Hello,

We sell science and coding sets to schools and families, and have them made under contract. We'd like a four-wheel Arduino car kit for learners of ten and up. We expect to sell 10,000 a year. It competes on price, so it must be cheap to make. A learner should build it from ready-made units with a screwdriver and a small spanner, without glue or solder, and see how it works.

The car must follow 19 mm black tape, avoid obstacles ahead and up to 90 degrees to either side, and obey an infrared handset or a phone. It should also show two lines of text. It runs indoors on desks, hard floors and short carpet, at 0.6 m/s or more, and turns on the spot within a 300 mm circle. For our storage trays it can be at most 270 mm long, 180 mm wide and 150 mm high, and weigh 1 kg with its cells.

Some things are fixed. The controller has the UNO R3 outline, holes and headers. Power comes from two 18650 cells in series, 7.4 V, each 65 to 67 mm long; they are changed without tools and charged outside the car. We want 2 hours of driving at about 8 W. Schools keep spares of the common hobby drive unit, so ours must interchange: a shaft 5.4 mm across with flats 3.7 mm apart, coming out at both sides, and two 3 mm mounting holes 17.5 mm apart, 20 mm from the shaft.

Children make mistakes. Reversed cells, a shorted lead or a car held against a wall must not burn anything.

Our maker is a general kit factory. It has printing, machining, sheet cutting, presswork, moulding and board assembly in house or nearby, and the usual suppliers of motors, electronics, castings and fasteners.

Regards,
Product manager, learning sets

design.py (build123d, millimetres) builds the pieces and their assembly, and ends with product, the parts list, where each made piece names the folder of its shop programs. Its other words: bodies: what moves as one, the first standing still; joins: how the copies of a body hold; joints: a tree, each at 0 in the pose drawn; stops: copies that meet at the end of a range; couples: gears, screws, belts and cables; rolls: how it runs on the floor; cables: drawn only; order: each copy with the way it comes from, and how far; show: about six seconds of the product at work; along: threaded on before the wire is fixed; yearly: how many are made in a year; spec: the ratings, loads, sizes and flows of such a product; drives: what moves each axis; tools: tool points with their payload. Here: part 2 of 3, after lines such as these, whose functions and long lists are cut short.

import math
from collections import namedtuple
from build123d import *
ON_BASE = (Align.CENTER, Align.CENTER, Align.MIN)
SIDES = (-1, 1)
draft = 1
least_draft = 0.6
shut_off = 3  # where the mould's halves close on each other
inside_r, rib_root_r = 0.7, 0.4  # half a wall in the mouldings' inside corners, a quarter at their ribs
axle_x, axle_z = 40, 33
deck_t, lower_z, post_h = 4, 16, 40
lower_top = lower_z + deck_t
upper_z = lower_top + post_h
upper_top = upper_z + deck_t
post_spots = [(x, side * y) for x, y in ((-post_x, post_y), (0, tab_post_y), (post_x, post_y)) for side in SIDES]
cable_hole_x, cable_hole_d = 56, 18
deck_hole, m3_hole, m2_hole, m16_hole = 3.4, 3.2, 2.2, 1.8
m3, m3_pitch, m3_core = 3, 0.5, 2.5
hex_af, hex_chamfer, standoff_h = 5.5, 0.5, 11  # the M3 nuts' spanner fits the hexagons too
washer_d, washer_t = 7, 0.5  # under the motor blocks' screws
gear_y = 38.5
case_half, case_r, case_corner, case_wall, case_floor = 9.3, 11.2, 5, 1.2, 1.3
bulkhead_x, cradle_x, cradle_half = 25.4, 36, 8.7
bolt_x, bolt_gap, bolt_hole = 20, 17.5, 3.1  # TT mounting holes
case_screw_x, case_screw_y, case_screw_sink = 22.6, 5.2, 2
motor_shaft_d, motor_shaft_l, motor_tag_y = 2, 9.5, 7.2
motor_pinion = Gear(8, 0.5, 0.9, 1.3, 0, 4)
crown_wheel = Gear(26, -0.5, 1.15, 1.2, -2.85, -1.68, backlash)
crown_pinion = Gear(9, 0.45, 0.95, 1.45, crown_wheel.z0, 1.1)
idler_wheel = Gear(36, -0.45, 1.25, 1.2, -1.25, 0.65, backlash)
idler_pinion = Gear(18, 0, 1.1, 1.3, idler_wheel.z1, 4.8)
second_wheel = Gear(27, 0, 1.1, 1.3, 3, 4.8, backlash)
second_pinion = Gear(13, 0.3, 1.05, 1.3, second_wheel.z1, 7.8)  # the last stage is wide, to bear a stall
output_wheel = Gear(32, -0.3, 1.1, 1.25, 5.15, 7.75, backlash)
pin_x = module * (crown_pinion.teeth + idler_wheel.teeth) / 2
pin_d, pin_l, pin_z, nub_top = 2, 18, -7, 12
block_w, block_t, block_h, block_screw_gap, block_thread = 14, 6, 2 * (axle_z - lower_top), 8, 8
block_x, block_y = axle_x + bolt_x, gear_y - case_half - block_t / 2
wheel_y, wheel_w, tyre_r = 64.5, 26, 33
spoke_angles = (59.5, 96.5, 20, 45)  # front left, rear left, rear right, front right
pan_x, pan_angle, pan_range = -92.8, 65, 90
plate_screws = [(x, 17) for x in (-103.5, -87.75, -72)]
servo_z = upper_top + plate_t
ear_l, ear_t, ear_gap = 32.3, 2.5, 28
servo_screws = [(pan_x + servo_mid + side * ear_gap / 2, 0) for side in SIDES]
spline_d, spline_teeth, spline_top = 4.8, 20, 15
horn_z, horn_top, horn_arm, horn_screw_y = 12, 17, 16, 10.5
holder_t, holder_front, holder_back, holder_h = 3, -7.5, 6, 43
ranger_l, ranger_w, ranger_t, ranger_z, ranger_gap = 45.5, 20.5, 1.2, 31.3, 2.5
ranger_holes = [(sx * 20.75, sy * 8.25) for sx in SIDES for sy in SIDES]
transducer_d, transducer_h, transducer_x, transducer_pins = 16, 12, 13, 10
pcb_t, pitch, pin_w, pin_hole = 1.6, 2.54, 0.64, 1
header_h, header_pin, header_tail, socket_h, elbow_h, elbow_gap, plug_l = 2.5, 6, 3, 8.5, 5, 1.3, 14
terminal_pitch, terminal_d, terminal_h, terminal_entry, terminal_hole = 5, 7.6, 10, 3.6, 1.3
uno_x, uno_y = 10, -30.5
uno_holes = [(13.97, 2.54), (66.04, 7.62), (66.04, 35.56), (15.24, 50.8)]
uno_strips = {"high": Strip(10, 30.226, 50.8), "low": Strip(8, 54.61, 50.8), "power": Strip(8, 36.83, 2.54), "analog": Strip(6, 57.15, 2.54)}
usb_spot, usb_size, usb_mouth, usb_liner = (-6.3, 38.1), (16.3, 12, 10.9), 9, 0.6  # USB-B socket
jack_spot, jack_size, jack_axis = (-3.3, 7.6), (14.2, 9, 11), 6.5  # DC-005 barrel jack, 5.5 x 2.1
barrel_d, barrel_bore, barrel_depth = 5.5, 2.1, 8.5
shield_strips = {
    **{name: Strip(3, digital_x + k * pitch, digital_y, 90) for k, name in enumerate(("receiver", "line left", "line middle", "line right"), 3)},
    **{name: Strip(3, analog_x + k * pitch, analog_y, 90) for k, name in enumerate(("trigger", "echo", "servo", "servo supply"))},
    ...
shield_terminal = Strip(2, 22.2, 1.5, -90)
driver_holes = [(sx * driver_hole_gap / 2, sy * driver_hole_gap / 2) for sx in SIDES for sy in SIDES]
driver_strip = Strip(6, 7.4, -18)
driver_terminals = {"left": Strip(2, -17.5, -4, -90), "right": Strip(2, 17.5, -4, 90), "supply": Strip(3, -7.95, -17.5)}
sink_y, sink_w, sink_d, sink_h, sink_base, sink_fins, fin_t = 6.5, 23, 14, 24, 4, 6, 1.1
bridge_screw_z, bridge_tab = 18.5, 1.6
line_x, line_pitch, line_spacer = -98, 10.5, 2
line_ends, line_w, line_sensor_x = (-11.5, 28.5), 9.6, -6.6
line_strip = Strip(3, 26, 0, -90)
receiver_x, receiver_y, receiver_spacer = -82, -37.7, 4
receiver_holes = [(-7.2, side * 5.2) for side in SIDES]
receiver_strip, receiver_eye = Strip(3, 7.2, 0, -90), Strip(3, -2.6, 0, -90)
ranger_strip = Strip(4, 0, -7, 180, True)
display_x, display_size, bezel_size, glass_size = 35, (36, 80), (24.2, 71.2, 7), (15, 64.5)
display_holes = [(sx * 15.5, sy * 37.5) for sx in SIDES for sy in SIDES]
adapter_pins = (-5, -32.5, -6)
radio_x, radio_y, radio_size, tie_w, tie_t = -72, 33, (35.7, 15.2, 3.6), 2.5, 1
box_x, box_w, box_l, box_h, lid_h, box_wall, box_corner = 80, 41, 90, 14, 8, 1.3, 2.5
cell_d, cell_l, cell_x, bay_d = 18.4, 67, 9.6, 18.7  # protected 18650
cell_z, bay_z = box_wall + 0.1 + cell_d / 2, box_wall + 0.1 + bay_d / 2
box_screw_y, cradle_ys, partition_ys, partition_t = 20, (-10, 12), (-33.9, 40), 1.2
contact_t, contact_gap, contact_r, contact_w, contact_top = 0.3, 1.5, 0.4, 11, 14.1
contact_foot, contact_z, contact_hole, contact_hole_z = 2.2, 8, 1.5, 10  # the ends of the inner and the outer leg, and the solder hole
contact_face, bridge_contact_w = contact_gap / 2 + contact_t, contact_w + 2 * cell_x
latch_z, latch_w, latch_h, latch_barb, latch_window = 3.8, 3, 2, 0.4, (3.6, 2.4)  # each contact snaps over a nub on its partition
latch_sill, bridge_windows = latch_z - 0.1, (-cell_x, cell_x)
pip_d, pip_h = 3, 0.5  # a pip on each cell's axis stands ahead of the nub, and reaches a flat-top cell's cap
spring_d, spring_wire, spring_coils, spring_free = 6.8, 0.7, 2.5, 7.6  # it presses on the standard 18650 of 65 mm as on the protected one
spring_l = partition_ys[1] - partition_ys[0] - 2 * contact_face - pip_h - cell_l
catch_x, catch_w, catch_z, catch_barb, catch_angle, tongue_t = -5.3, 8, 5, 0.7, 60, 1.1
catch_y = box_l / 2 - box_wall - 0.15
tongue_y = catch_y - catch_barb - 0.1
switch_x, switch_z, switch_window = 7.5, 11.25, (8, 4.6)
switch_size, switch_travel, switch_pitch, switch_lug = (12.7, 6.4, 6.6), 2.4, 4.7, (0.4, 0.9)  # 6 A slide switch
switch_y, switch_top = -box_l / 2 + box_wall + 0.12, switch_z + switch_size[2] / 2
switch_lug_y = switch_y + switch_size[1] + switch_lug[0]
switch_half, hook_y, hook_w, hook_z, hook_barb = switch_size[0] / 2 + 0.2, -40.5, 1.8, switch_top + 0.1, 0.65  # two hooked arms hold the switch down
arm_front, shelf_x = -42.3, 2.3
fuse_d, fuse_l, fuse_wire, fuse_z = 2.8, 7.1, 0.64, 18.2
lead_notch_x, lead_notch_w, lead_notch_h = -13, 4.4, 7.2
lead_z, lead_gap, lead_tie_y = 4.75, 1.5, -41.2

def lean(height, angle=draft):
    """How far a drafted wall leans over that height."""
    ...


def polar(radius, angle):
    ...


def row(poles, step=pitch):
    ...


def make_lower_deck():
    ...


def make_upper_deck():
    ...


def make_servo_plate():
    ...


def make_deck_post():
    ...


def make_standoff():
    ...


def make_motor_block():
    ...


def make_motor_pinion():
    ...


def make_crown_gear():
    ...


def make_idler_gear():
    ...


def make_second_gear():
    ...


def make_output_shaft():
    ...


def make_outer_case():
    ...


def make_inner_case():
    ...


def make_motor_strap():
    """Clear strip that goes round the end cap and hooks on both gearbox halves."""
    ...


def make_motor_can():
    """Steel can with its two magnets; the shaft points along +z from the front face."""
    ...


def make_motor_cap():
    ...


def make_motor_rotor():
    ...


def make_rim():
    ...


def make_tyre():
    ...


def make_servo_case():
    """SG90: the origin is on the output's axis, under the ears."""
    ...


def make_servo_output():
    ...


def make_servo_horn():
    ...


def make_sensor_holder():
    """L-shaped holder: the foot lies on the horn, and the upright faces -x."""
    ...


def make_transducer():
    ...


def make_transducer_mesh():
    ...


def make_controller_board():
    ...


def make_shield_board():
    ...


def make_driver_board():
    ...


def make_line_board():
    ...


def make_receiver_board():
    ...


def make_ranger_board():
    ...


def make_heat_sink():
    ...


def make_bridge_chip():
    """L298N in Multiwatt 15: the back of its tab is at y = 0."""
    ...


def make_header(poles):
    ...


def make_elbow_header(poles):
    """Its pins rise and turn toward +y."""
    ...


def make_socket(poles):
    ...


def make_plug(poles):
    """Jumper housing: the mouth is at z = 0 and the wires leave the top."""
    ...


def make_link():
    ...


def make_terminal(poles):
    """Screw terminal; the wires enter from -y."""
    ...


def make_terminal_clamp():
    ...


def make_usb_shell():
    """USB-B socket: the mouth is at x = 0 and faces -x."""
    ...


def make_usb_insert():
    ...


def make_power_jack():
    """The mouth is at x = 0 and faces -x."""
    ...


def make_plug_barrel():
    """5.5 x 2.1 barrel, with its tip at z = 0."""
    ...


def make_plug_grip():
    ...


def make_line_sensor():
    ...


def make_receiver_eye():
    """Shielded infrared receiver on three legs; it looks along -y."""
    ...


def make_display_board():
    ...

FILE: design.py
def make_display_bezel():
    with BuildPart() as bezel:
        with Locations((0, 0, pcb_t)):
            Box(*bezel_size, align=ON_BASE)
        fillet(bezel.edges().group_by(Axis.Z)[-1], 0.5)
        with Locations((0, 0, pcb_t + bezel_size[2])):
            Box(*glass_size, 4, mode=Mode.SUBTRACT)
            with GridLocations(19.6, 0, 2, 1):  # beads that press the glass down
                Box(1, glass_size[1], 0.8, mode=Mode.SUBTRACT)
        with GridLocations(0, bezel_size[1], 1, 2):
            with Locations((0, 0, pcb_t)):
                Box(18, 1.6, 3.6, mode=Mode.SUBTRACT)
            with Locations((2, 0, pcb_t + 5.2)):
                Box(8, 0.8, 2, mode=Mode.SUBTRACT)
    return bezel.part


def make_display_glass():
    with BuildPart() as glass:
        with Locations((0, 0, pcb_t + bezel_size[2] - 2)):
            Box(*glass_size, 1.4, align=ON_BASE)
    return glass.part


def make_display_adapter():
    """I2C board under the display, with four pins toward -y."""
    x, y, z = adapter_pins
    with BuildPart() as adapter:
        with Locations((-15.5, -13, -header_h)):
            Box(2.5, 16 * pitch, header_h, align=ON_BASE)
            with GridLocations(0, pitch, 1, 16):
                Box(pin_w, pin_w, header_h + header_tail, align=ON_BASE)
        with Locations((-7.8, -12, -header_h - pcb_t)):
            Box(19, 43, pcb_t, align=ON_BASE)
        with Locations((-7, -10, -header_h - pcb_t - 1)):
            Box(7.5, 10.3, 2)
        with Locations((x, y + 1.25, z + 0.3)):
            Box(4 * pitch, 2.5, 3.2)
        with Locations((x, y - header_pin / 2, z)), GridLocations(pitch, 0, 4, 1):
            Box(pin_w, header_pin, pin_w)
    return adapter.part


def make_radio():
    """HC-06 module in its sleeve, with four pins toward +x."""
    length, width, height = radio_size
    with BuildPart() as radio:
        Box(length, width, height, align=ON_BASE)
        fillet(radio.edges().filter_by(Axis.X), 0.6)
        with Locations((length / 2 + header_pin / 2, 0, height / 2)), GridLocations(0, pitch, 1, 4):
            Box(header_pin, pin_w, pin_w)
    return radio.part


def make_cable_tie():
    width, height = radio_size[1], radio_size[2] + deck_t
    with BuildPart() as tie:
        with BuildSketch(Plane.YZ):
            RectangleRounded(width + 2 * tie_t, height + 2 * tie_t, tie_t)
            Rectangle(width, height, mode=Mode.SUBTRACT)
        extrude(amount=tie_w / 2, both=True)
        with Locations((0, 0, -height / 2 - 2)):
            Box(4.5, 4.5, 3.5)
    return tie.part


# ---------------------------------------------------------------- battery box

def box_section(inset, z):
    with BuildSketch(Plane.XY.offset(z)) as section:
        RectangleRounded(box_w - 2 * inset, box_l - 2 * inset, box_corner - inset)
    return section.sketch


def rib_section(x, y, length, width, z):
    with BuildSketch(Plane.XY.offset(z)) as section:
        with Locations((x, y)):
            Rectangle(length, width)
    return section.sketch


def box_room(y):
    """The room that the partitions leave round y, with its corners rounded: the cells' bay, or one of the ends."""
    with BuildPart() as room:
        extrude(box_section(box_wall, box_h), box_wall - box_h, taper=draft)
        for at in partition_ys:
            toward = math.copysign(1, y - at)
            split(bisect_by=Plane((0, at + toward * partition_t / 2, box_h), z_dir=(0, toward, lean(1, least_draft))))
        upright = [e for e in room.edges().filter_by_position(Axis.Z, 2, box_h - 1) if abs(e.center().Y) < box_l / 2 - box_corner - 1]
        fillet(upright + room.edges().group_by(Axis.Z)[0], inside_r)
    return room.part


def cross_rib(y, thickness, root, tip):
    """A drafted rib from wall to wall, rounded where it stands on the floor or the ceiling at z = root."""
    half, sunk = thickness / 2, root + math.copysign(0.1, root - tip)
    foot = half + lean(abs(tip - root), least_draft)
    with BuildPart() as rib:
        with BuildSketch(Plane.YZ) as section:
            flank = [(half, tip), (foot, root), (foot + 1, root), (foot + 1, sunk)]
            Polygon(*[(y + out, z) for out, z in flank], *[(y - out, z) for out, z in reversed(flank)], align=None)
            fillet([v for v in section.vertices() if abs(abs(v.X - y) - foot) < 0.01 and abs(v.Y - root) < 0.01], rib_root_r)
        extrude(amount=box_w / 2 - box_wall + 0.1, both=True)
    return rib.part


def floor_rib(x, y, length, width, top):
    """A short drafted rib on the box's floor, rounded all round its foot."""
    with BuildPart() as rib:
        extrude(rib_section(x, y, length, width, top), box_wall - top, taper=-least_draft)
        foot = rib.edges().group_by(Axis.Z)[0]
        extrude(rib_section(x, y, length + 1.2, width + 1.2, box_wall), -0.1)
        fillet([rib.edges().sort_by_distance(edge.center())[0] for edge in foot], rib_root_r)
    return rib.part


def shut_off_pin(x, y, length, width, tip, wall, root=0):
    """A pin of the mould, from its tip to its root. It forms the piece on the side toward wall, and shuts on the other half on the other three."""
    spread = lambda way: lean(abs(tip - root), least_draft if way == wall else shut_off)
    xs = [x + side * (length / 2 + spread((side, 0))) for side in SIDES]
    ys = [y + side * (width / 2 + spread((0, side))) for side in SIDES]
    with BuildPart() as pin:
        loft([rib_section(x, y, length, width, tip), rib_section(sum(xs) / 2, sum(ys) / 2, xs[1] - xs[0], ys[1] - ys[0], root)], ruled=True)
    return pin.part


def lead_notch():
    """The leads' way out: a round-topped notch up from the floor."""
    radius = lead_notch_w / 2
    foot = radius + lean(lead_notch_h, shut_off)
    with BuildPart() as notch:
        with BuildSketch(Plane.XZ.offset(box_l / 2 - 3)):
            with Locations((lead_notch_x, lead_notch_h - radius)):
                Circle(radius)
                Polygon((-radius, 0), (-foot, -lead_notch_h), (foot, -lead_notch_h), (radius, 0), align=None)
        extrude(amount=4)
        split(bisect_by=Plane((0, 3 - box_l / 2, 0), z_dir=(0, 1, lean(1, shut_off))), keep=Keep.BOTTOM)
    return notch.part


def floor_windows():
    """An opening under each catch, nub and hook, which lets the mould form its ledge."""
    with BuildPart() as windows:
        for side, y in zip(SIDES, partition_ys):
            add(shut_off_pin(catch_x, side * (catch_y - 0.55), catch_w + 0.2, 1.2, catch_z, (0, side)))
            add(shut_off_pin(switch_x + side * (switch_half - 0.6), hook_y, 1.2, hook_w + 0.2, hook_z, (side, 0)))
            for x in row(2, 2 * cell_x):
                add(shut_off_pin(x, y - side * (contact_gap / 2 + latch_barb), latch_w + 0.2, 1.1, latch_z, (0, side)))
    return windows.part


def switch_recesses():
    """The notch that the slider shows through, and the shallow field beside it."""
    with BuildPart() as recesses:
        add(shut_off_pin(-1, -box_l / 2 - 0.75, 5.7, 2, box_h - 4, (0, 1), box_h))
        fillet(recesses.edges().group_by(Axis.Z)[0].filter_by(Axis.Y), 1)
        extrude(rib_section(switch_x, -box_l / 2, switch_window[0], 2 * box_wall + 1.4, box_h), -switch_window[1], taper=shut_off)
    return recesses.part


def make_battery_box():
    openings = [floor_windows(), switch_recesses(), lead_notch()]
    with BuildPart() as cradles:
        add([cross_rib(y, partition_t, box_wall, 6) for y in cradle_ys])
        with Locations((0, 0, box_wall)), GridLocations(0, 2 * box_screw_y, 1, 2):  # collars keep the cells off the screw heads
            Cone(4.5, 4.4, 2.6, align=ON_BASE)
            Cone(2.9, 3, 2.6, align=ON_BASE, mode=Mode.SUBTRACT)
        with Locations(Plane.XZ), Locations((0, bay_z)), GridLocations(2 * cell_x, 0, 2, 1):
            Cylinder(bay_d / 2, box_l, mode=Mode.SUBTRACT)
    with BuildPart() as box:
        extrude(box_section(0, box_h), -box_h, taper=draft)
        fillet(box.edges().group_by(Axis.Z)[0], 0.8)
        add([box_room(y) for y in (-catch_y, 0, catch_y)], mode=Mode.SUBTRACT)
        add(cradles.part)
        beside = contact_w / 2 + 0.9
        for side in SIDES:  # ribs that keep the contacts in their places
            for x, y in ((cell_x - beside, partition_ys[0]), (cell_x + beside, partition_ys[0]), (cell_x + beside, partition_ys[1])):
                add(floor_rib(side * x, y, partition_t, 2 * contact_face, box_h))
        for side, y in zip(SIDES, partition_ys):  # ramped nubs that the contacts snap over
            root, tip = partition_t / 2 - 0.1, contact_gap / 2 + latch_barb
            for x in row(2, 2 * cell_x):
                with BuildSketch(Plane.YZ.offset(x)):
                    Polygon(*[(y - side * out, latch_z + up) for out, up in ((root, 0), (tip, 0), (tip, 0.3), (root, latch_h))], align=None)
                extrude(amount=latch_w / 2, both=True)
        shelf, back = switch_z - switch_size[2] / 2, switch_y + switch_size[1] + 0.2
        for side in SIDES:  # the switch's seat: a shelf, and a springy arm with its back stop and hook
            x = switch_x + side * switch_half
            add(floor_rib(switch_x + side * shelf_x, (switch_y + back) / 2 - 0.1, partition_t, back - switch_y + 0.2, shelf))
            add(floor_rib(x + side * partition_t / 2, (arm_front + back + partition_t) / 2, partition_t, back + partition_t - arm_front, box_h))
            add(floor_rib(x - side * 0.2, back + partition_t / 2, 1.4, partition_t, box_h))
            with BuildSketch(Plane.XZ.offset(-hook_y)):
                hook = [(0, box_h), (0, hook_z), (-hook_barb, hook_z), (-hook_barb, hook_z + 0.4), (0.3, hook_z + 2), (partition_t, hook_z + 2), (partition_t, box_h)]
                Polygon(*[(x + side * out, z) for out, z in hook], align=None)
            extrude(amount=hook_w / 2, both=True)
        for side in SIDES:  # the lid's catches, each over a window in the floor
            with BuildSketch(Plane.YZ.offset(catch_x - catch_w / 2)):
                Polygon(*[(side * y, z) for y, z in ((catch_y + 0.5, catch_z), (catch_y - catch_barb, catch_z), (catch_y - catch_barb, catch_z + 1), (catch_y + 0.5, catch_z + 4))], align=None)
            extrude(amount=catch_w)
        add(openings, mode=Mode.SUBTRACT)
        with Locations((-0.5, 0.4 - box_l / 2, box_h - 1.4)):  # pad in the field beside the switch
            Box(2.4, 0.5, 2)
        with GridLocations(0, 2 * box_screw_y, 1, 2):
            Hole(m3_hole / 2)
    return box.part


def make_battery_lid():
    ceiling, face = box_h + lid_h - box_wall, tongue_y
    with BuildPart() as room:
        extrude(box_section(box_wall, box_h), lid_h - box_wall, taper=draft)
        fillet(room.edges().group_by(Axis.Z)[-1], inside_r)
    with BuildPart() as saddles:
        add([cross_rib(y, 1, ceiling, ceiling - 3) for y in cradle_ys])
        with Locations(Plane.XZ), Locations((0, bay_z)), GridLocations(2 * cell_x, 0, 2, 1):
            Cylinder(bay_d / 2, box_l, mode=Mode.SUBTRACT)
    with BuildPart() as lid:
        extrude(box_section(-0.1, box_h), lid_h, taper=draft)
        fillet(lid.edges().group_by(Axis.Z)[-1], 1.2)
        add(room.part, mode=Mode.SUBTRACT)
        add(saddles.part)
        add([cross_rib(y, 1, ceiling, contact_top + contact_t + 0.3) for y in partition_ys])  # ribs that close the cells' bay over the partitions
        with Locations((0, 0, box_h - 2.5)), GridLocations(box_w - 2 * box_corner, box_l - 2 * box_corner, 2, 2):  # corner pegs
            Cone(1, 1.1, 2.5, align=ON_BASE)
            with Locations((0, 0, 2.5)):
                Cone(1.5, 1.6, ceiling - box_h + 0.1, align=ON_BASE)
        for side in SIDES:  # snap tongues; their steep ramps let go at about 15 N each
            barb = [(face, catch_z - 0.05), (face + catch_barb, catch_z - 0.05 - lean(catch_barb, 90 - catch_angle)), (face + catch_barb, catch_z - 1), (face - 0.1, catch_z - 2.6)]
            tongue = [(face + 1.3, ceiling + 0.1), (face + 1.3, box_h), (face, box_h), *barb, (face - tongue_t + 0.1, catch_z - 2.6), (face - tongue_t - 0.15, ceiling + 0.1)]
            ends = []
            for way in SIDES:
                with BuildSketch(Plane((catch_x + way * (catch_w / 2 - 0.2), 0, box_h), x_dir=(0, 1, 0), z_dir=(1, 0, -way * lean(1, least_draft))), mode=Mode.PRIVATE) as end:
                    Polygon(*[(side * y, z - box_h) for y, z in tongue], align=None)
                    fillet(end.vertices().sort_by_distance((side * face, 0, 0))[0], inside_r)
                ends.append(end.sketch)
            loft(ends, ruled=True)
        with BuildSketch(Plane.XY.offset(box_h + lid_h)):  # thumb mark
            with Locations((0, 32)):
                RegularPolygon(3.2, 3, rotation=-90)
        extrude(amount=-0.25, mode=Mode.SUBTRACT)
    return lid.part


def contact_clip(width, windows):
    """A strip folded over a partition, with a solder hole in its outer leg. windows: where its inner leg takes the box's nubs, each under a pip."""
    height = contact_top - contact_foot
    with BuildPart() as clip:
        with BuildSketch(Plane.YZ):
            with Locations((0, contact_foot)):
                RectangleRounded(2 * contact_face, 2 * (height + contact_t), contact_r + contact_t)
                RectangleRounded(contact_gap, 2 * height, contact_r, mode=Mode.SUBTRACT)
            split(bisect_by=Plane.XZ.offset(-contact_foot), keep=Keep.BOTTOM)
            Rectangle(2 * contact_face, contact_z, align=(Align.MAX, Align.MIN), mode=Mode.SUBTRACT)
        extrude(amount=width / 2, both=True)
        with Locations(Plane.XZ.offset(contact_face)), Locations((0, contact_hole_z)):
            Cylinder(contact_hole / 2, 3 * contact_t, mode=Mode.SUBTRACT)
        with BuildSketch(Plane.XZ):
            with Locations([(x, latch_sill + latch_window[1] / 2) for x in windows]):
                RectangleRounded(*latch_window, 0.2)
        extrude(amount=-2 * contact_face, mode=Mode.SUBTRACT)
        for y, mode in ((contact_face, Mode.ADD), (contact_face - contact_t, Mode.SUBTRACT)):
            with Locations([Plane((x, y, cell_z), z_dir=(0, 1, 0)) for x in windows]):
                Cone(pip_d / 2 + pip_h, pip_d / 2, pip_h, align=ON_BASE, mode=mode)
    return clip.part


def make_end_contact():
    return contact_clip(contact_w, [0])


def make_bridge_contact():
    return contact_clip(bridge_contact_w, bridge_windows)


def make_switch_body():
    """Slide switch: its face is at y = 0 and looks along -y."""
    length, depth, height = switch_size
    with BuildPart() as body:
        with Locations((0, depth / 2)):
            Box(length, depth, height)
        near, far, top = depth + switch_lug[0], depth + switch_lug[1], height / 2 + 1.5
        for x in row(3, switch_pitch):  # solder lugs, turned up
            with BuildSketch(Plane.YZ.offset(x)):
                Polygon((depth, 0), (far, 0), (far, top), (near, top), (near, 0.5), (depth, 0.5), align=None)
            extrude(amount=0.5, both=True)
        with Locations((0, 1.5)):
            Box(6 + switch_travel, 2, 3.6, mode=Mode.SUBTRACT)
        Box(3 + switch_travel, 2, 3.1, mode=Mode.SUBTRACT)
    return body.part


def make_switch_slider():
    with BuildPart() as slider:
        with Locations((0, 1.5)):
            Box(6, 1.9, 3.5)
        with Locations((0, -0.3)):
            Box(3, 2, 3)
    return slider.part


def make_fuse():
    """Wire-ended fuse in the box's coordinates, from the switch's outer lug to the plus contact."""
    x, y, contact_y = switch_x + switch_pitch, switch_lug_y - fuse_wire / 2, partition_ys[0] - contact_face - fuse_wire / 2
    far = x - fuse_l - 2
    with BuildPart() as fuse:
        with BuildLine() as lead_wire:
            FilletPolyline((x, y, switch_top + 0.2), (x, y, fuse_z), (far, y, fuse_z), (far, contact_y, fuse_z), (far + 2, contact_y, switch_top + 1), (far + 2, contact_y, contact_hole_z + 1), radius=0.6)
        with BuildSketch(Plane((x, y, switch_top + 0.2))):
            Circle(fuse_wire / 2)
        sweep(path=lead_wire.wire())
        with Locations(Plane(((x + far) / 2, y, fuse_z), z_dir=(1, 0, 0))):
            Cylinder(fuse_d / 2, fuse_l)
    return fuse.part


def make_lead_tie():
    """Drawn tight round the battery leads, it can't pass their notch."""
    with BuildPart() as tie:
        Cylinder(1.75 + tie_t, tie_w)
        with Locations((-3.5, 0)):
            Box(3.5, 4.5, 4.5)
        with Locations((-4.2, 0)):  # the pawl's window
            Box(2.9, 2.5, tie_w + 0.2, mode=Mode.SUBTRACT)
        Hole(1.75)
    return tie.part


def make_cell():
    with BuildPart() as cell:
        Cylinder(cell_d / 2, cell_l - 1.2, align=ON_BASE)
        chamfer(cell.edges().filter_by(GeomType.CIRCLE), 0.4)
        Cylinder(3.3, cell_l, align=ON_BASE)
    return cell.part


# ---------------------------------------------------------------- standard parts

def make_tube(outside, bore, length):
    with BuildPart() as tube:
        Cylinder(outside / 2, length, align=ON_BASE)
        Hole(bore / 2)
    return tube.part


def make_contact_spring():
    return make_tube(spring_d, spring_d - 2 * spring_wire, spring_l)


def make_gear_pin():
    with BuildPart() as pin:
        Cylinder(pin_d / 2, pin_l, align=ON_BASE)
        chamfer(pin.edges().filter_by(GeomType.CIRCLE), 0.2)
    return pin.part


def make_screw(d, length, tapping=False):
    """Pan head with a cross recess: ISO 7045, or a pointed screw for plastics."""
    head_d, head_h = {1.6: (3.2, 1.3), 1.7: (3.2, 1.4), 2: (3.8, 1.66) if tapping else (4, 1.6), 3: (5.6, 2.4)}[d]
    point, tip = (0.8 * d, 0.1 * d) if tapping else (0.12 * d, 0.38 * d)
    with BuildPart() as screw:
        with BuildSketch(Plane.XZ):
            Polygon((0, -length), (tip, -length), (d / 2, point - length), (d / 2, 0), (head_d / 2, 0), (head_d / 2, head_h), (0, head_h), align=None)
        revolve(axis=Axis.Z)
        fillet(screw.edges().group_by(Axis.Z)[-1], 0.52 * head_h)
        with Locations((0, 0, head_h)), PolarLocations(0, 2, angular_range=180):
            Box(d, 0.22 * d, head_h, mode=Mode.SUBTRACT)
    return screw.part


def make_nut(d):
    flats, height = {1.6: (3.2, 1.3), 2: (4, 1.6), 3: (5.5, 2.4)}[d]
    with BuildPart() as nut:
        with BuildSketch():
            RegularPolygon(flats / 2, 6, major_radius=False)
            Circle(d / 2, mode=Mode.SUBTRACT)
        extrude(amount=height)
    return nut.part


def make_lock_nut():
    """ISO 10511 M3, with its nylon insert."""
    plain = make_nut(m3)
    with BuildPart() as nut:
        add(plain)
        with Locations((0, 0, 2.4)):
            Cone(2.6, 2.2, 1.6, align=ON_BASE)
        Hole(m3 / 2)
    return nut.part


# ---------------------------------------------------------------- where things stand

FLIP = Rot(180, 0, 0)


def spot(place, x=0, y=0, z=0):
    return (place * Pos(x, y, z)).position


def way(place, x=0, y=0, z=1):
    return spot(place, x, y, z) - spot(place)


def plan(place, points):
    return [tuple(spot(place, x, y))[:2] for x, y in points]


def on_board(board, strip, thickness=pcb_t):
    """Where a strip's part stands: on top of the board, or hanging under it."""
    place = board * Pos(strip.x, strip.y, 0 if strip.under else thickness) * Rot(0, 0, strip.angle)
    return place * Rot(0, 180, 0) if strip.under else place


def on_header(header):
    return header * Pos(0, 0, header_h)


def on_elbow(header):
    return header * Pos(0, elbow_gap, elbow_h) * Rot(-90, 0, 0)


def gear_angles(wheel_angle):
    """Output, second gear, idler, crown gear and rotor, each with a gap opposite its driver's tooth."""
    second = 180 + (180 - wheel_angle * output_wheel.teeth) / second_pinion.teeth
    idler = (180 - (second - 180) * second_wheel.teeth) / idler_pinion.teeth
    crown = 180 + (180 - idler * idler_wheel.teeth) / crown_pinion.teeth
    return wheel_angle, second, idler, crown, (180 - crown * crown_wheel.teeth) / motor_pinion.teeth


Drive = namedtuple("Drive", "name end side case shaft second idler crown motor rotor wheel")


def wheel_drive(name, end, side, spoke_angle):
    case = Location(Plane((end * axle_x, side * gear_y, axle_z), x_dir=(end, 0, 0), z_dir=(0, side, 0)))
    shaft, second, idler, crown, rotor = (Rot(0, 0, a) for a in gear_angles(spoke_angle + (180 if end < 0 else 0)))
    pin, motor = case * Pos(pin_x, 0, 0), case * Location(Plane((bulkhead_x, 0, 0), x_dir=(0, 0, -1), z_dir=(-1, 0, 0)))
    return Drive(name, end, side, case, case * shaft, pin * second, case * idler, pin * crown, motor, motor * rotor, case * shaft * Pos(0, 0, wheel_y - gear_y))


drives = [wheel_drive(*corner, angle) for corner, angle in zip((("front left", -1, -1), ("rear left", 1, -1), ("rear right", 1, 1), ("front right", -1, 1)), spoke_angles)]
block_screws = [(d.end * block_x + s * block_screw_gap / 2, d.side * block_y) for d in drives for s in SIDES]

driver_at = Pos(0, 0, lower_top + standoff_h)
driver_top = driver_at * Pos(0, 0, pcb_t)
uno_at = Pos(uno_x, uno_y, upper_top + standoff_h) * Rot(0, 0, 90)
shield_at = uno_at * Pos(0, 0, pcb_t + socket_h + header_h)
display_at = Pos(display_x, 0, upper_top + standoff_h)
receiver_at = Pos(receiver_x, receiver_y, upper_top + receiver_spacer)
radio_at = Pos(radio_x, radio_y, upper_top)
line_screws = [(line_x, y) for y in row(3, line_pitch)]
lines_at = [Pos(x, y, lower_z - line_spacer) * FLIP for x, y in line_screws]
box_at = Pos(box_x, 0, upper_top)
switch_at = box_at * Pos(switch_x, switch_y, switch_z)
servo_at = Pos(pan_x, 0, servo_z)
horn_at = servo_at * Rot(0, 0, pan_angle)
holder_at = horn_at * Pos(0, 0, horn_top)
ranger_at = holder_at * Location(Plane((holder_front - ranger_gap, 0, ranger_z), x_dir=(0, -1, 0), z_dir=(-1, 0, 0)))
jack_at = uno_at * Pos(*jack_spot, pcb_t)
barrel_at = jack_at * Pos(barrel_depth, 0, jack_axis) * Rot(0, -90, 0)

upper_standoffs = plan(uno_at, uno_holes[:3]) + plan(display_at, display_holes)
receiver_screws = plan(receiver_at, receiver_holes)
box_screws = [(box_x, side * box_screw_y) for side in SIDES]
standoffs_at = [Pos(x, y, lower_top) for x, y in driver_holes] + [Pos(x, y, upper_top) for x, y in upper_standoffs]
foot_drop = lean(holder_front + holder_t, least_draft)

shield_headers = {name: on_board(shield_at, strip) for name, strip in shield_strips.items()}
shield_legs = {name: on_board(shield_at, strip._replace(under=True)) for name, strip in uno_strips.items()}
uno_sockets = {name: on_board(uno_at, strip) for name, strip in uno_strips.items()}
terminals = {"shield": (on_board(shield_at, shield_terminal), 2), **{name: (on_board(driver_at, strip), strip.poles) for name, strip in driver_terminals.items()}}
elbows = [on_board(board, line_strip) for board in lines_at] + [on_board(receiver_at, receiver_strip)]
ranger_elbow = on_board(ranger_at, ranger_strip)
driver_header = on_board(driver_at, driver_strip)
THREE_WAY = ("receiver", "line left", "line middle", "line right", "trigger", "servo")
plugs = {name: on_header(header) for name, header in shield_headers.items()}
plugs["echo"] = plugs["echo"] * Pos(pitch, 0, 0)
ONE_WAY = ("echo", "servo supply")
far_plugs = {
    **{name: on_elbow(header) for name, header in zip(("line left", "line middle", "line right", "receiver"), elbows)},
    "driver": on_header(driver_header),
    "display": display_at * Pos(*adapter_pins) * Rot(90, 0, 0),
    "radio": radio_at * Pos(radio_size[0] / 2, 0, radio_size[2] / 2) * Rot(0, 90, 0) * Rot(0, 0, 90),
    "ranger": on_elbow(ranger_elbow),
}
cell_ends = (partition_ys[0] + contact_face, partition_ys[1] - contact_face)

cell_ways = [box_at * Pos(cell_x, cell_ends[1], cell_z) * Rot(90, 0, 0), box_at * Pos(-cell_x, cell_ends[0], cell_z) * Rot(-90, 0, 0)]

if __name__ == "__main__":
    outer_case, inner_case, strap, block, gear_pin = make_outer_case(), make_inner_case(), make_motor_strap(), make_motor_block(), make_gear_pin()
    pinion, crown, idler, second, shaft = make_motor_pinion(), make_crown_gear(), make_idler_gear(), make_second_gear(), make_output_shaft()
    can, cap, rotor, rim, tyre = make_motor_can(), make_motor_cap(), make_motor_rotor(), make_rim(), make_tyre()
    post, standoff, cell, spring, contact = make_deck_post(), make_standoff(), make_cell(), make_contact_spring(), make_end_contact()
    line_board, line_sensor, transducer, mesh, clamp = make_line_board(), make_line_sensor(), make_transducer(), make_transducer_mesh(), make_terminal_clamp()
    header = {n: make_header(n) for n in (2, 3, 4, 6, 8, 10)}
    socket = {n: make_socket(n) for n in (6, 8, 10)}
    plug = {n: make_plug(n) for n in (1, 3, 4, 6)}
    elbow, terminal = make_elbow_header(3), make_terminal(2)
    m3_screw = {length: make_screw(3, length) for length in (6, 8, 10, 12, 30)}
    m2_screw, m16_screw, case_screw, horn_screw = make_screw(2, 12), make_screw(1.6, 12), make_screw(1.7, 13, True), make_screw(1.7, 8, True)
    nut, lock_nut, washer = {d: make_nut(d) for d in (1.6, 2, 3)}, make_lock_nut(), make_tube(washer_d, m3_hole, washer_t)
    line_tube, receiver_tube, ranger_tube = make_tube(7, m3_hole, line_spacer), make_tube(4.5, m2_hole, receiver_spacer), make_tube(3.2, m16_hole, ranger_gap)

    assembly = Compound(children=[
        Pos(0, 0, lower_z) * make_lower_deck(),  # Lower deck-1
        Pos(0, 0, upper_z) * make_upper_deck(),  # Upper deck-1
        *[Pos(x, y, lower_top) * post for x, y in post_spots],  # Deck post
        *[Pos(x, y, lower_z) * FLIP * m3_screw[8] for x, y in post_spots],  # Lower post screw
        *[Pos(x, y, upper_top) * m3_screw[8] for x, y in post_spots],  # Upper post screw
        *[at * standoff for at in standoffs_at],  # Standoff
        *[at * Pos(0, 0, -deck_t) * FLIP * m3_screw[8] for at in standoffs_at],  # Standoff screw
        *[at * Pos(0, 0, standoff_h + pcb_t) * m3_screw[8] for at in standoffs_at],  # Board screw

        *[d.case * inner_case for d in drives],  # Inner case
        *[d.case * outer_case for d in drives],  # Outer case
        *[d.case * Pos(pin_x, 0, pin_z) * gear_pin for d in drives],  # Gear pin
        *[d.crown * crown for d in drives],  # Crown gear
        *[d.idler * idler for d in drives],  # Idler gear
        *[d.second * second for d in drives],  # Second gear
        *[d.shaft * shaft for d in drives],  # Output shaft
        *[d.motor * can for d in drives],  # Motor can
        *[d.motor * cap for d in drives],  # Motor cap
        *[d.rotor * rotor for d in drives],  # Motor rotor
        *[d.rotor * Pos(0, 0, motor_shaft_l) * FLIP * pinion for d in drives],  # Motor pinion
        *[d.case * strap for d in drives],  # Motor strap
        *[d.case * Pos(case_screw_x, s * case_screw_y, case_half - case_screw_sink) * case_screw for d in drives for s in SIDES],  # Case screw
        *[Pos(d.end * block_x, d.side * block_y, lower_top) * block for d in drives],  # Motor block
        *[d.case * Pos(bolt_x, s * bolt_gap / 2, case_half) * m3_screw[30] for d in drives for s in SIDES],  # Motor bolt
        *[d.case * Pos(bolt_x, s * bolt_gap / 2, -case_half - block_t) * FLIP * lock_nut for d in drives for s in SIDES],  # Motor nut
        *[Pos(x, y, lower_z - washer_t) * washer for x, y in block_screws],  # Block washer
        *[Pos(x, y, lower_z - washer_t) * FLIP * m3_screw[10] for x, y in block_screws],  # Block screw
        *[d.wheel * rim for d in drives],  # Rim
        *[d.wheel * tyre for d in drives],  # Tyre

        driver_at * make_driver_board(),  # Driver board-1
        driver_top * Pos(0, sink_y, 0) * make_bridge_chip(),  # Bridge chip-1
        driver_top * Pos(0, sink_y, 0) * make_heat_sink(),  # Heat sink-1
        driver_top * Pos(0, sink_y - bridge_tab, bridge_screw_z) * Rot(90, 0, 0) * m3_screw[6],  # Sink screw-1
        *[at * terminal for at, poles in terminals.values() if poles == 2],  # Two-way terminal
        terminals["supply"][0] * make_terminal(3),  # Three-way terminal-1
        *[at * Pos(x, 0, 0) * clamp for at, poles in terminals.values() for x in row(poles, terminal_pitch)],  # Terminal clamp

        *[at * line_board for at in lines_at],  # Line board
        *[at * Pos(line_sensor_x, 0, pcb_t) * line_sensor for at in lines_at],  # Line sensor
        *[at * FLIP * line_tube for at in lines_at],  # Line spacer
        *[Pos(x, y, lower_top) * m3_screw[12] for x, y in line_screws],  # Line screw
        *[at * Pos(0, 0, pcb_t) * nut[3] for at in lines_at],  # Line nut

        uno_at * make_controller_board(),  # Controller board-1
        uno_at * Pos(*usb_spot, pcb_t) * make_usb_shell(),  # USB shell-1
        uno_at * Pos(*usb_spot, pcb_t) * make_usb_insert(),  # USB insert-1
        jack_at * make_power_jack(),  # Power jack-1
        barrel_at * make_plug_barrel(),  # Plug barrel-1
        barrel_at * make_plug_grip(),  # Plug grip-1
        uno_sockets["analog"] * socket[6],  # Six-way socket-1
        *[uno_sockets[name] * socket[8] for name in ("low", "power")],  # Eight-way socket
        uno_sockets["high"] * socket[10],  # Ten-way socket-1
        shield_at * make_shield_board(),  # Shield board-1
        shield_headers["link"] * header[2],  # Two-pin header-1
        plugs["link"] * make_link(),  # Supply link-1
        *[shield_headers[name] * header[3] for name in (*THREE_WAY, *ONE_WAY)],  # Three-pin header
        *[shield_headers[name] * header[4] for name in ("display", "radio")],  # Four-pin header
        *[at * header[6] for at in (shield_legs["analog"], shield_headers["driver"], driver_header)],  # Six-pin header
        *[shield_legs[name] * header[8] for name in ("low", "power")],  # Eight-pin header
        shield_legs["high"] * header[10],  # Ten-pin header-1
        *[at * elbow for at in elbows],  # Three-pin elbow
        ranger_elbow * make_elbow_header(4),  # Four-pin elbow-1
        *[plugs[name] * plug[1] for name in ONE_WAY],  # Single plug
        *[at * plug[3] for at in [plugs[name] for name in THREE_WAY] + list(far_plugs.values())[:4]],  # Three-way plug
        *[at * plug[4] for at in (plugs["display"], plugs["radio"], far_plugs["display"], far_plugs["radio"], far_plugs["ranger"])],  # Four-way plug
        *[at * plug[6] for at in (plugs["driver"], far_plugs["driver"])],  # Six-way plug

        receiver_at * make_receiver_board(),  # Receiver board-1
        on_board(receiver_at, receiver_eye) * make_receiver_eye(),  # Receiver eye-1
        *[Pos(x, y, upper_top) * receiver_tube for x, y in receiver_screws],  # Receiver spacer
        *[receiver_at * Pos(x, y, pcb_t) * m2_screw for x, y in receiver_holes],  # Receiver screw
        *[Pos(x, y, upper_z) * FLIP * nut[2] for x, y in receiver_screws],  # Receiver nut
        display_at * make_display_board(),  # Display board-1
        display_at * make_display_bezel(),  # Display bezel-1
        display_at * make_display_glass(),  # Display glass-1
        display_at * make_display_adapter(),  # Display adapter-1
        radio_at * make_radio(),  # Bluetooth module-1
        radio_at * Pos(0, 0, (radio_size[2] - deck_t) / 2) * make_cable_tie(),  # Cable tie-1

        box_at * make_battery_box(),  # Battery box-1
        box_at * make_battery_lid(),  # Battery lid-1
        *[box_at * Pos(side * cell_x, partition_ys[0], 0) * contact for side in SIDES],  # End contact
        box_at * Pos(0, partition_ys[1], 0) * Rot(0, 0, 180) * make_bridge_contact(),  # Bridge contact-1
        *[at * spring for at in cell_ways],  # Contact spring
        *[at * Pos(0, 0, spring_l) * cell for at in cell_ways],  # Cell
        switch_at * make_switch_body(),  # Switch body-1
        switch_at * Pos(switch_travel / 2, 0, 0) * make_switch_slider(),  # Switch slider-1
        box_at * make_fuse(),  # Fuse-1
        box_at * Pos(lead_notch_x, lead_tie_y, lead_z) * Rot(90, 0, 0) * make_lead_tie(),  # Lead tie-1
        *[Pos(x, y, upper_top + box_wall) * m3_screw[10] for x, y in box_screws],  # Box screw
        *[Pos(x, y, upper_z) * FLIP * nut[3] for x, y in box_screws],  # Box nut

        Pos(0, 0, upper_top) * make_servo_plate(),  # Servo plate-1
        *[Pos(x, y, servo_z) * m3_screw[10] for x, y in plate_screws],  # Plate screw
        *[Pos(x, y, upper_z) * FLIP * nut[3] for x, y in plate_screws],  # Plate nut
        servo_at * make_servo_case(),  # Servo case-1
        horn_at * make_servo_output(),  # Servo output-1
        *[Pos(x, y, upper_top) * FLIP * m2_screw for x, y in servo_screws],  # Servo screw
        *[Pos(x, y, servo_z + ear_t) * Rot(0, 0, 90) * nut[2] for x, y in servo_screws],  # Servo nut
        horn_at * make_servo_horn(),  # Servo horn-1
        horn_at * Pos(0, 0, horn_top - 1) * make_screw(2, 5, True),  # Spline screw-1
        holder_at * make_sensor_holder(),  # Sensor holder-1
        *[holder_at * Pos(0, side * horn_screw_y, holder_t + foot_drop) * horn_screw for side in SIDES],  # Horn screw
        ranger_at * make_ranger_board(),  # Ranger board-1
        *[ranger_at * Pos(side * transducer_x, 0, ranger_t) * transducer for side in SIDES],  # Transducer
        *[ranger_at * Pos(side * transducer_x, 0, ranger_t) * mesh for side in SIDES],  # Transducer mesh
        *[ranger_at * Pos(x, y, -ranger_gap) * ranger_tube for x, y in ranger_holes],  # Ranger spacer
        *[ranger_at * Pos(x, y, ranger_t) * m16_screw for x, y in ranger_holes],  # Ranger screw
        *[ranger_at * Pos(x, y, -ranger_gap - holder_t) * FLIP * nut[1.6] for x, y in ranger_holes],  # Ranger nut
    ])


# ---------------------------------------------------------------- product

def run(name, first, last=None):
    return [f"{name}-{k}" for k in (range(1, first + 1) if last is None else range(first, last + 1))]


def put(copies, source=(0, 0, 1), travel=30, **more):
    return {"put": [copies] if isinstance(copies, str) else copies, "from": list(source), "travel": travel, **more}


def group(name, *steps):
    return {"group": name, "steps": list(steps)}


def made(name, material, finish, **more):
    return {name: {"folder": name.lower().replace(" ", "_"), "material": material, "finish": finish, **more}}


def bought(name, what, finish=None, **more):
    return {name: {"bought": what, **({"finish": finish} if finish else {}), **more}}


def tapped(start, end):
    return {"male": False, "d": m3, "pitch": m3_pitch, "from": list(start), "to": list(end)}


def standard(what, *names):
    return {name: {"bought": what, "finish": "nickel"} for name in names}


BLACK, GLOSS, YELLOW, WHITE = "black plastic", "#0d0d0d plastic", "#f7cf0a plastic", "white plastic"
MOTOR = "brushed DC motor, 130 size, knurled shaft, 6 V 0.2 A, 1.2 A stalled"
SERVO = "SG90 micro servo, 5 V, 0.18 N m"
DISPLAY = "1602 LCD module with I2C adapter, 5 V 0.15 W"
TERMINAL = "screw terminal block, 5 mm pitch, M3 cross-recess screws, 10 A"
TRANSDUCER = "40 kHz ultrasonic transducer, 16 mm"
SWITCH = "slide switch 12.7 x 6.6 x 6.4, right-angle lugs, 28 V 6 A"
BARREL = "barrel plug 5.5 x 2.1 with strain relief, 3 A"
USB = "USB-B socket"
UP, DOWN = (0, 0, 1), (0, 0, -1)

pieces = {
    **made("Lower deck", "polycarbonate", GLOSS), **made("Upper deck", "polycarbonate", GLOSS), **made("Servo plate", "polycarbonate", GLOSS),
    **made("Deck post", "brass C360", "brass"), **made("Standoff", "brass C360", "brass"), **made("Motor block", "aluminium 6061-T6", "aluminium"),
    **made("Inner case", "ABS", YELLOW), **made("Outer case", "ABS", YELLOW),
    **made("Motor strap", "PVC", "clear", flexible=True),  # a soft, plasticised grade
    **made("Motor pinion", "PA6", WHITE), **made("Crown gear", "acetal (POM)", WHITE), **made("Idler gear", "acetal (POM)", WHITE),
    **made("Second gear", "acetal (POM)", WHITE), **made("Output shaft", "acetal (POM)", WHITE),
    **made("Rim", "ABS", YELLOW), **made("Tyre", "TPE", "black rubber"), **made("Sensor holder", "ABS", BLACK),
    **made("Battery box", "ABS", "#1c1c1e plastic"), **made("Battery lid", "ABS", "#1c1c1e plastic"),
    **made("End contact", "brass C260", "nickel"), **made("Bridge contact", "brass C260", "nickel"),
    **made("Contact spring", "spring steel", "nickel"), **made("Heat sink", "aluminium 6063-T6", "black anodised aluminium"),
    **made("Controller board", "FR4", "#17508f plastic"), **made("Shield board", "FR4", "#17508f plastic"), **made("Ranger board", "FR4", "#17508f plastic"),
    **made("Driver board", "FR4", "#b3201c plastic"), **made("Line board", "FR4", BLACK), **made("Receiver board", "FR4", BLACK),
    **bought("Motor can", MOTOR, "zinc steel", grams=9.5), **bought("Motor cap", MOTOR, BLACK, grams=1.3), **bought("Motor rotor", MOTOR, "steel", grams=6.5),
    **bought("Servo case", SERVO, "#1a2aa8 plastic", grams=8.6), **bought("Servo output", SERVO, WHITE, grams=0.4, material="acetal (POM)"),
    **bought("Servo horn", "two-arm horn for a 20-tooth 4.8 mm spline", WHITE, material="PA6", grams=0.4),
    **bought("Display board", DISPLAY, "#0f8f6c plastic", grams=10), **bought("Display bezel", DISPLAY, "black paint", grams=13),
    **bought("Display glass", DISPLAY, "#4b4379 plastic", grams=8), **bought("Display adapter", DISPLAY, BLACK, grams=4.5),
    **bought("Bluetooth module", "HC-06 Bluetooth serial module, 5 V 30 mA", "#23395e plastic", grams=3.5),
    **bought("Cable tie", "cable tie 2.5 x 100", BLACK, material="PA6", grams=0.2, flexible=True),
    **bought("Transducer", TRANSDUCER, "aluminium", grams=1.9), **bought("Transducer mesh", TRANSDUCER, "#3c3c3c plastic", grams=0.1),
    **bought("Line sensor", "ITR20001 reflective infrared sensor", BLACK, grams=0.3),
    **bought("Receiver eye", "VS1838B 38 kHz infrared receiver", "nickel", grams=0.5),
    **bought("Bridge chip", "L298N dual H-bridge, 2 A a channel, Multiwatt 15", BLACK, grams=5.5),
    **bought("Two-way terminal", TERMINAL, "#2f7fd6 plastic", grams=0.6), **bought("Three-way terminal", TERMINAL, "#2f7fd6 plastic", grams=0.9),
    **bought("Terminal clamp", TERMINAL, "nickel", grams=0.6),
    **bought("USB shell", USB, "nickel", grams=2.6), **bought("USB insert", USB, WHITE, grams=0.8),
    **bought("Power jack", "barrel jack DC-005, 5.5 x 2.1, board mounted, 3 A", BLACK, grams=1.5),
    **bought("Plug barrel", BARREL, "nickel", grams=1.5), **bought("Plug grip", BARREL, BLACK, grams=2.5),
    **bought("Switch body", SWITCH, BLACK, grams=0.6), **bought("Switch slider", SWITCH, BLACK, grams=0.1),
    **bought("Fuse", "wire-ended fuse 2.8 x 7.1, 4 A slow, 125 V", "#3f8f4f plastic", grams=0.2), **bought("Lead tie", "cable tie 2.5 x 100", BLACK, material="PA6", grams=0.1, flexible=True),
    **bought("Supply link", "shorting link, 2.54 mm", "#37a56e plastic", grams=0.1),
    **bought("Cell", "protected 18650 lithium-ion cell, 3.7 V 2200 mAh, 18.4 x 67", "#1f86e0 plastic", grams=45),
    **bought("Line spacer", "nylon spacer 7 x 3.2 x 2", WHITE, material="PA6"), **bought("Receiver spacer", "nylon spacer 4.5 x 2.2 x 4", BLACK, material="PA6"),
    **bought("Ranger spacer", "nylon spacer 3.2 x 1.8 x 2.5", BLACK, material="PA6"), **bought("Gear pin", "ISO2338 2x18"),
    **standard("ISO7045 M3x6", "Sink screw"), **standard("ISO7045 M3x8", "Lower post screw", "Upper post screw", "Standoff screw", "Board screw"),
    **standard("ISO7045 M3x10", "Block screw", "Box screw", "Plate screw"),
    **standard("ISO7089 M3", "Block washer"),  # the blocks' screws go in dry, at 0.15 N m, so that the polycarbonate bears 8 MPa
    **standard("ISO7045 M3x12", "Line screw"), **standard("ISO7045 M3x30", "Motor bolt"),
    **standard("ISO7045 M2x12", "Servo screw", "Receiver screw"), **standard("ISO7045 M1.6x12", "Ranger screw"),
    **standard("TAPPING 1.7x13", "Case screw"), **standard("TAPPING 1.7x8", "Horn screw"), **standard("TAPPING 2x5", "Spline screw"),
    **standard("ISO10511 M3", "Motor nut"), **standard("ISO4032 M3", "Line nut", "Box nut", "Plate nut"), **standard("ISO4032 M2", "Servo nut", "Receiver nut"), **standard("ISO4032 M1.6", "Ranger nut"),
}
for word, poles in (("Two", 2), ("Three", 3), ("Four", 4), ("Six", 6), ("Eight", 8), ("Ten", 10)):
    pieces |= bought(f"{word}-pin header", f"pin header 1 x {poles}, 2.54 mm, 3 A", BLACK, grams=0.06 * poles)
for word, poles in (("Six", 6), ("Eight", 8), ("Ten", 10)):
    pieces |= bought(f"{word}-way socket", f"socket strip 1 x {poles}, 2.54 mm, 3 A", BLACK, grams=0.08 * poles)
for word, poles in (("Three", 3), ("Four", 4)):
    pieces |= bought(f"{word}-pin elbow", f"right-angle pin header 1 x {poles}, 2.54 mm, 3 A", BLACK, grams=0.08 * poles)
for name, poles in (("Single plug", 1), ("Three-way plug", 3), ("Four-way plug", 4), ("Six-way plug", 6)):
    pieces |= bought(name, f"jumper plug 1 x {poles}, 2.54 mm, 3 A", BLACK, grams=0.15 * poles)

bodies = {"chassis": ["Lower deck-1"], "switch": ["Switch slider-1"],
          "head": ["Servo output-1", "Servo horn-1", "Spline screw-1", "Sensor holder-1", "Ranger board-1", "Four-pin elbow-1", "Four-way plug-5", *run("Horn screw", 2),
                   *run("Transducer", 2), *run("Transducer mesh", 2), *run("Ranger spacer", 4), *run("Ranger screw", 4), *run("Ranger nut", 4)]}
joints = [{"name": "pan", "type": "hinge", "on": "chassis", "moves": "head", "at": spot(servo_at, z=spline_top), "axis": UP, "range": [-pan_range - pan_angle, pan_range - pan_angle]},
          # The slider is held at each end by the detent inside the bought switch
          {"name": "power switch", "type": "slide", "on": "chassis", "moves": "switch", "at": spot(switch_at), "axis": [1, 0, 0], "range": [-switch_travel, 0], "holds_by": ["Switch slider-1", "Switch body-1"]}]
driven = [{"joint": "pan", "by": ["Servo case-1", "Servo output-1"], "rated": 0.06, "peak": 0.18, "speed": 500}]
joins, couples, gear_motors, wheels = [], [], [], []
for k, d in enumerate(drives, 1):
    outward, inward, aft, forward_turn = way(d.case), way(d.case, z=-1), way(d.case, 1, 0, 0), (0, -1, 0)
    train = [("wheel", d.shaft, forward_turn, [f"Output shaft-{k}", f"Rim-{k}", f"Tyre-{k}"]), ("second gear", d.second, forward_turn, [f"Second gear-{k}"]),
             ("idler", d.idler, forward_turn, [f"Idler gear-{k}"]), ("crown", d.crown, forward_turn, [f"Crown gear-{k}"]), ("rotor", d.rotor, way(d.rotor), [f"Motor pinion-{k}", f"Motor rotor-{k}"])]
    ratios = [-output_wheel.teeth / second_pinion.teeth, -second_wheel.teeth / idler_pinion.teeth, -idler_wheel.teeth / crown_pinion.teeth, d.side * crown_wheel.teeth / motor_pinion.teeth]
    for name, at, axis, copies in train:
        bodies[f"{d.name} {name}"] = copies
        joints.append({"name": f"{d.name} {name}", "type": "hinge", "on": "chassis", "moves": f"{d.name} {name}", "at": spot(at), "axis": axis})
    for slow, fast, ratio in zip(train, train[1:], ratios):
        couples.append({"follows": f"{d.name} {fast[0]}", "drive": f"{d.name} {slow[0]}", "ratio": ratio, "between": [fast[3][0], slow[3][0]]})
    # Rated: what the motor gives for hours on end. Peak: its stall at the 0.85 A that the bridge passes on charged cells.
    driven.append({"joint": f"{d.name} wheel", "by": [f"Motor can-{k}", f"Motor rotor-{k}"], "rated": 0.02, "peak": 0.08, "speed": 1320})
    joins += [[f"Motor pinion-{k}", f"Motor rotor-{k}", "press"], [f"Rim-{k}", f"Output shaft-{k}", "press"], [f"Tyre-{k}", f"Rim-{k}", "press"],
              [f"Gear pin-{k}", f"Outer case-{k}", "press"], [f"Motor strap-{k}", f"Inner case-{k}", "snap"], [f"Motor strap-{k}", f"Outer case-{k}", "snap"]]
    gear_motors += [
        group(f"motor {k}", put([f"Motor can-{k}", f"Motor cap-{k}", f"Motor rotor-{k}"]), put(f"Motor pinion-{k}", way(d.rotor), 10)),
        group(f"gear motor {k}", put(f"Outer case-{k}"),
              *[put(name, inward, 40) for name in (f"Gear pin-{k}", f"Output shaft-{k}", f"Second gear-{k}", f"Idler gear-{k}", f"@motor {k}", f"Crown gear-{k}", f"Inner case-{k}")],
              put(run("Case screw", 2 * k - 1, 2 * k), outward, 20), put(f"Motor strap-{k}", aft), put(f"Motor block-{k}", inward, 15),
              put(run("Motor bolt", 2 * k - 1, 2 * k), outward, 35), put(run("Motor nut", 2 * k - 1, 2 * k), inward, 10))]
    wheels += [group(f"wheel {k}", put(f"Rim-{k}"), put(f"Tyre-{k}", outward)), put(f"@wheel {k}", outward, 35)]

soldered = {
    "Controller board-1": ["USB shell-1", "Power jack-1", "Six-way socket-1", *run("Eight-way socket", 2), "Ten-way socket-1"],
    "Shield board-1": ["Two-pin header-1", *run("Three-pin header", 8), *run("Four-pin header", 2), *run("Six-pin header", 2), *run("Eight-pin header", 2), "Ten-pin header-1", *run("Terminal clamp", 2)],
    "Driver board-1": ["Bridge chip-1", "Six-pin header-3", *run("Terminal clamp", 3, 9)],
    "Receiver board-1": ["Receiver eye-1", "Three-pin elbow-4"],
    "Ranger board-1": [*run("Transducer", 2), "Four-pin elbow-1"],
    **{f"Line board-{k}": [f"Line sensor-{k}", f"Three-pin elbow-{k}"] for k in (1, 2, 3)},
    "Bridge contact-1": ["Contact spring-1"], "End contact-1": ["Contact spring-2"], "End contact-2": ["Fuse-1"], "Switch body-1": ["Fuse-1"],
}
plugged = [*zip(run("Three-way plug", 10), run("Three-pin header", 6) + run("Three-pin elbow", 4)), *zip(run("Single plug", 2), run("Three-pin header", 7, 8)), ("Supply link-1", "Two-pin header-1"),
           *zip(run("Four-way plug", 5), [*run("Four-pin header", 2), "Display adapter-1", "Bluetooth module-1", "Four-pin elbow-1"]), *zip(run("Six-way plug", 2), run("Six-pin header", 2, 3)),
           ("Six-pin header-1", "Six-way socket-1"), *zip(run("Eight-pin header", 2), run("Eight-way socket", 2)), ("Ten-pin header-1", "Ten-way socket-1"), ("Plug barrel-1", "Power jack-1")]
joins += [[part, board, "solder"] for board, parts in soldered.items() for part in parts] + [[*pair, "press"] for pair in plugged]
joins += [[part, "Battery box-1", "snap"] for part in ("Battery lid-1", *run("End contact", 2), "Bridge contact-1", "Switch body-1")]
joins += [["Cable tie-1", "Bluetooth module-1", "tie"], ["Cable tie-1", "Upper deck-1", "tie"]]

facing, behind = way(ranger_at), way(ranger_at, z=-1)
order = [
    *gear_motors,
    group("driver", put("Driver board-1"), put("Bridge chip-1"), put("Heat sink-1"), put("Sink screw-1", (0, -1, 0), 10), put("Six-pin header-3"),
          put(["Two-way terminal-2", *run("Terminal clamp", 3, 4)]), put(["Two-way terminal-3", *run("Terminal clamp", 5, 6)]), put(["Three-way terminal-1", *run("Terminal clamp", 7, 9)])),
    *[group(f"line module {k}", put(f"Line board-{k}"), put([f"Line sensor-{k}", f"Three-pin elbow-{k}"], DOWN), put(f"Three-way plug-{k + 6}", (1, 0, 0), 10)) for k in (1, 2, 3)],
    group("controller", put("Controller board-1"), put(["USB shell-1", "USB insert-1"]), put(soldered["Controller board-1"][1:])),
    group("shield", put("Shield board-1"), put(["Six-pin header-1", *run("Eight-pin header", 2), "Ten-pin header-1"], DOWN), *[put(name) for name in run("Three-pin header", 8)],
          put(["Two-pin header-1", *run("Four-pin header", 2)]), put("Six-pin header-2"), put(["Two-way terminal-1", *run("Terminal clamp", 2)]), put("Supply link-1")),
    group("receiver", put("Receiver board-1"), put(soldered["Receiver board-1"])),
    group("display", put(["Display board-1", "Display bezel-1", "Display glass-1", "Display adapter-1"]), put("Four-way plug-3", (0, -1, 0), 10)),
    group("radio", put("Bluetooth module-1"), put("Four-way plug-4", (1, 0, 0), 10)),
    group("minus contact", put("End contact-1"), put("Contact spring-2", (0, 1, 0), 10)),
    group("bridge contact", put("Bridge contact-1"), put("Contact spring-1", (0, -1, 0), 10)),
    group("plus contact", put("End contact-2"), put("Fuse-1"), put(["Switch body-1", "Switch slider-1"], DOWN)),
    group("battery box", put("Battery box-1"), put("@minus contact"), put("@plus contact"), put("@bridge contact")),  # all is soldered before it snaps in
    group("ranger", put("Ranger board-1"), *[put([f"Transducer-{k}", f"Transducer mesh-{k}"], facing) for k in (1, 2)], put("Four-pin elbow-1", behind), put("Four-way plug-5", DOWN, 10)),
    group("head", put("Sensor holder-1"), put(run("Ranger spacer", 4), facing), put("@ranger", facing), put(run("Ranger screw", 4), facing), put(run("Ranger nut", 4), behind)),
    group("servo", put("Servo plate-1"), put(["Servo case-1", "Servo output-1"]), put(run("Servo screw", 2), DOWN), put(run("Servo nut", 2)),
          put("Servo horn-1"), put("Spline screw-1"), put("@head"), put(run("Horn screw", 2), travel=45)),  # the learner gets it with the head on
    group("upper deck", put("Upper deck-1"),
          put(run("Receiver spacer", 2)), put("@receiver"), put(run("Receiver screw", 2)), put(run("Receiver nut", 2), DOWN),  # the learner gets the deck with the receiver on
          put(run("Standoff", 5, 11)), put(run("Standoff screw", 5, 11), DOWN),
          put("@battery box"), put(run("Box screw", 2)), put(run("Box nut", 2), DOWN), put("@servo"), put(run("Plate screw", 3)), put(run("Plate nut", 3), DOWN),
          put("@radio"), {"put": ["Cable tie-1"], "in_place": "tied"}, put("@display"), put(run("Board screw", 8, 11))),
    *[group(f"block screw {k}", put(f"Block screw-{k}"), put(f"Block washer-{k}", travel=15)) for k in range(1, 9)],
    put("Lower deck-1"), *[put(f"@gear motor {k}") for k in range(1, 5)], *[put(f"@block screw {k}", DOWN) for k in range(1, 9)],
    put(run("Standoff", 4)), put(run("Standoff screw", 4), DOWN), put("@driver", travel=40), put(run("Board screw", 4)), put("Six-way plug-2"),
    put(run("Line screw", 3)), put(run("Line spacer", 3), DOWN), *[put(f"@line module {k}", DOWN) for k in (1, 2, 3)], put(run("Line nut", 3), DOWN),
    put(run("Deck post", 6), travel=45), put(run("Lower post screw", 6), DOWN), put("@upper deck"), put(run("Upper post screw", 6)),
    # The supply terminal is tightened on its three wires through the slot in the upper deck, before the controller covers it
    put("@controller"), put(run("Board screw", 5, 7)), put("@shield"),
    *[put(name) for name in (*run("Three-way plug", 6), *run("Single plug", 2), *run("Four-way plug", 2), "Six-way plug-1")], put("Three-way plug-10", (1, 0, 0), 10),
    {"put": ["Lead tie-1"], "in_place": "tied"}, *wheels, put(run("Cell", 2)), put("Battery lid-1"), put(["Plug barrel-1", "Plug grip-1"], (0, -1, 0), 15),
]

# ---------------------------------------------------------------- wiring

wire_d = 1.3
COLOURS = {"red": "#d3261c", "black": "#161616", "yellow": "#efe02c", "orange": "#f0731f", "brown": "#6b3a22", "green": "#159a86",
           "blue": "#2b55c9", "violet": "#a13a8c", "grey": "#8d8d8d", "white": "#eeeeee"}
Stop = namedtuple("Stop", "point heading body", defaults=(None, "chassis"))


def lead(colour, *stops):
    """One wire; where a stop has no heading, the wire takes the mean of its way in and its way out."""
    stops = [s if isinstance(s, Stop) else Stop(s) for s in stops]
    points = [Vector(s.point) for s in stops]
    legs = [(b - a).normalized() for a, b in zip(points, points[1:])]
    headings = [Vector(s.heading) if s.heading is not None else legs[max(k - 1, 0)] + legs[min(k, len(legs) - 1)] for k, s in enumerate(stops)]
    return {"d": wire_d, "finish": f"{COLOURS[colour]} plastic",
            "through": [[s.body, [round(v, 2) for v in p], [round(v, 3) for v in h.normalized()]] for s, p, h in zip(stops, points, headings)]}


def out_of(plug, k, poles):
    return Stop(spot(plug, row(poles)[k], 0, plug_l - 1), way(plug))


def into(plug, k, poles, body="chassis"):
    return Stop(spot(plug, row(poles)[k], 0, plug_l - 1), way(plug, z=-1), body)


def into_terminal(name, k, aside=0):
    at, poles = terminals[name]
    x = row(poles, terminal_pitch)[k] + aside
    return [Stop(spot(at, x, y, terminal_entry - 0.2), way(at, 0, 1, 0)) for y in (-terminal_d / 2 - 1, 0)]


# The bundle arches from the shield to the front cable hole: centre, heading in the xz plane, and the wires' spacing
TRUNK = [((-24.5, 2, 123.5), 135, 1.8), ((-34.5, 1, 128), 182, 1.4), ((-43, 0, 123.5), 240, 1.4), ((-48, 0, 111), 255, 1.45), ((-53, -1, 90), 262, 2.2),
         ((-cable_hole_x, 0, upper_top + 2), 270, 1.7), ((-cable_hole_x, 0, upper_z - 1), 270, 1.7)]


def in_trunk(forward, right, stations=len(TRUNK)):
    stops = []
    for centre, heading, spacing in TRUNK[:stations]:
        dx, dz = polar(1, math.radians(heading))
        stops.append(Stop(Vector(centre) + Vector(dz * forward, right, -dx * forward) * spacing, (dx, 0, dz)))
    return stops


def round_trunk(k):
    """Two turns round the bundle, which hold it together."""
    start, along = Vector(TRUNK[2][0]), (Vector(TRUNK[3][0]) - Vector(TRUNK[2][0])).normalized()
    front, right, radius, rise = Vector(along.Z, 0, -along.X), Vector(0, 1, 0), 7, 5.4
    stops = []
    for quarter in range(8):
        c, s = polar(1, (quarter - 1) * math.pi / 2)
        stops.append(Stop(start + along * (rise * quarter / 4 + 1.4 * k - 2) + (front * c + right * s) * radius, (right * c - front * s) * radius + along * rise / (2 * math.pi)))
    return stops
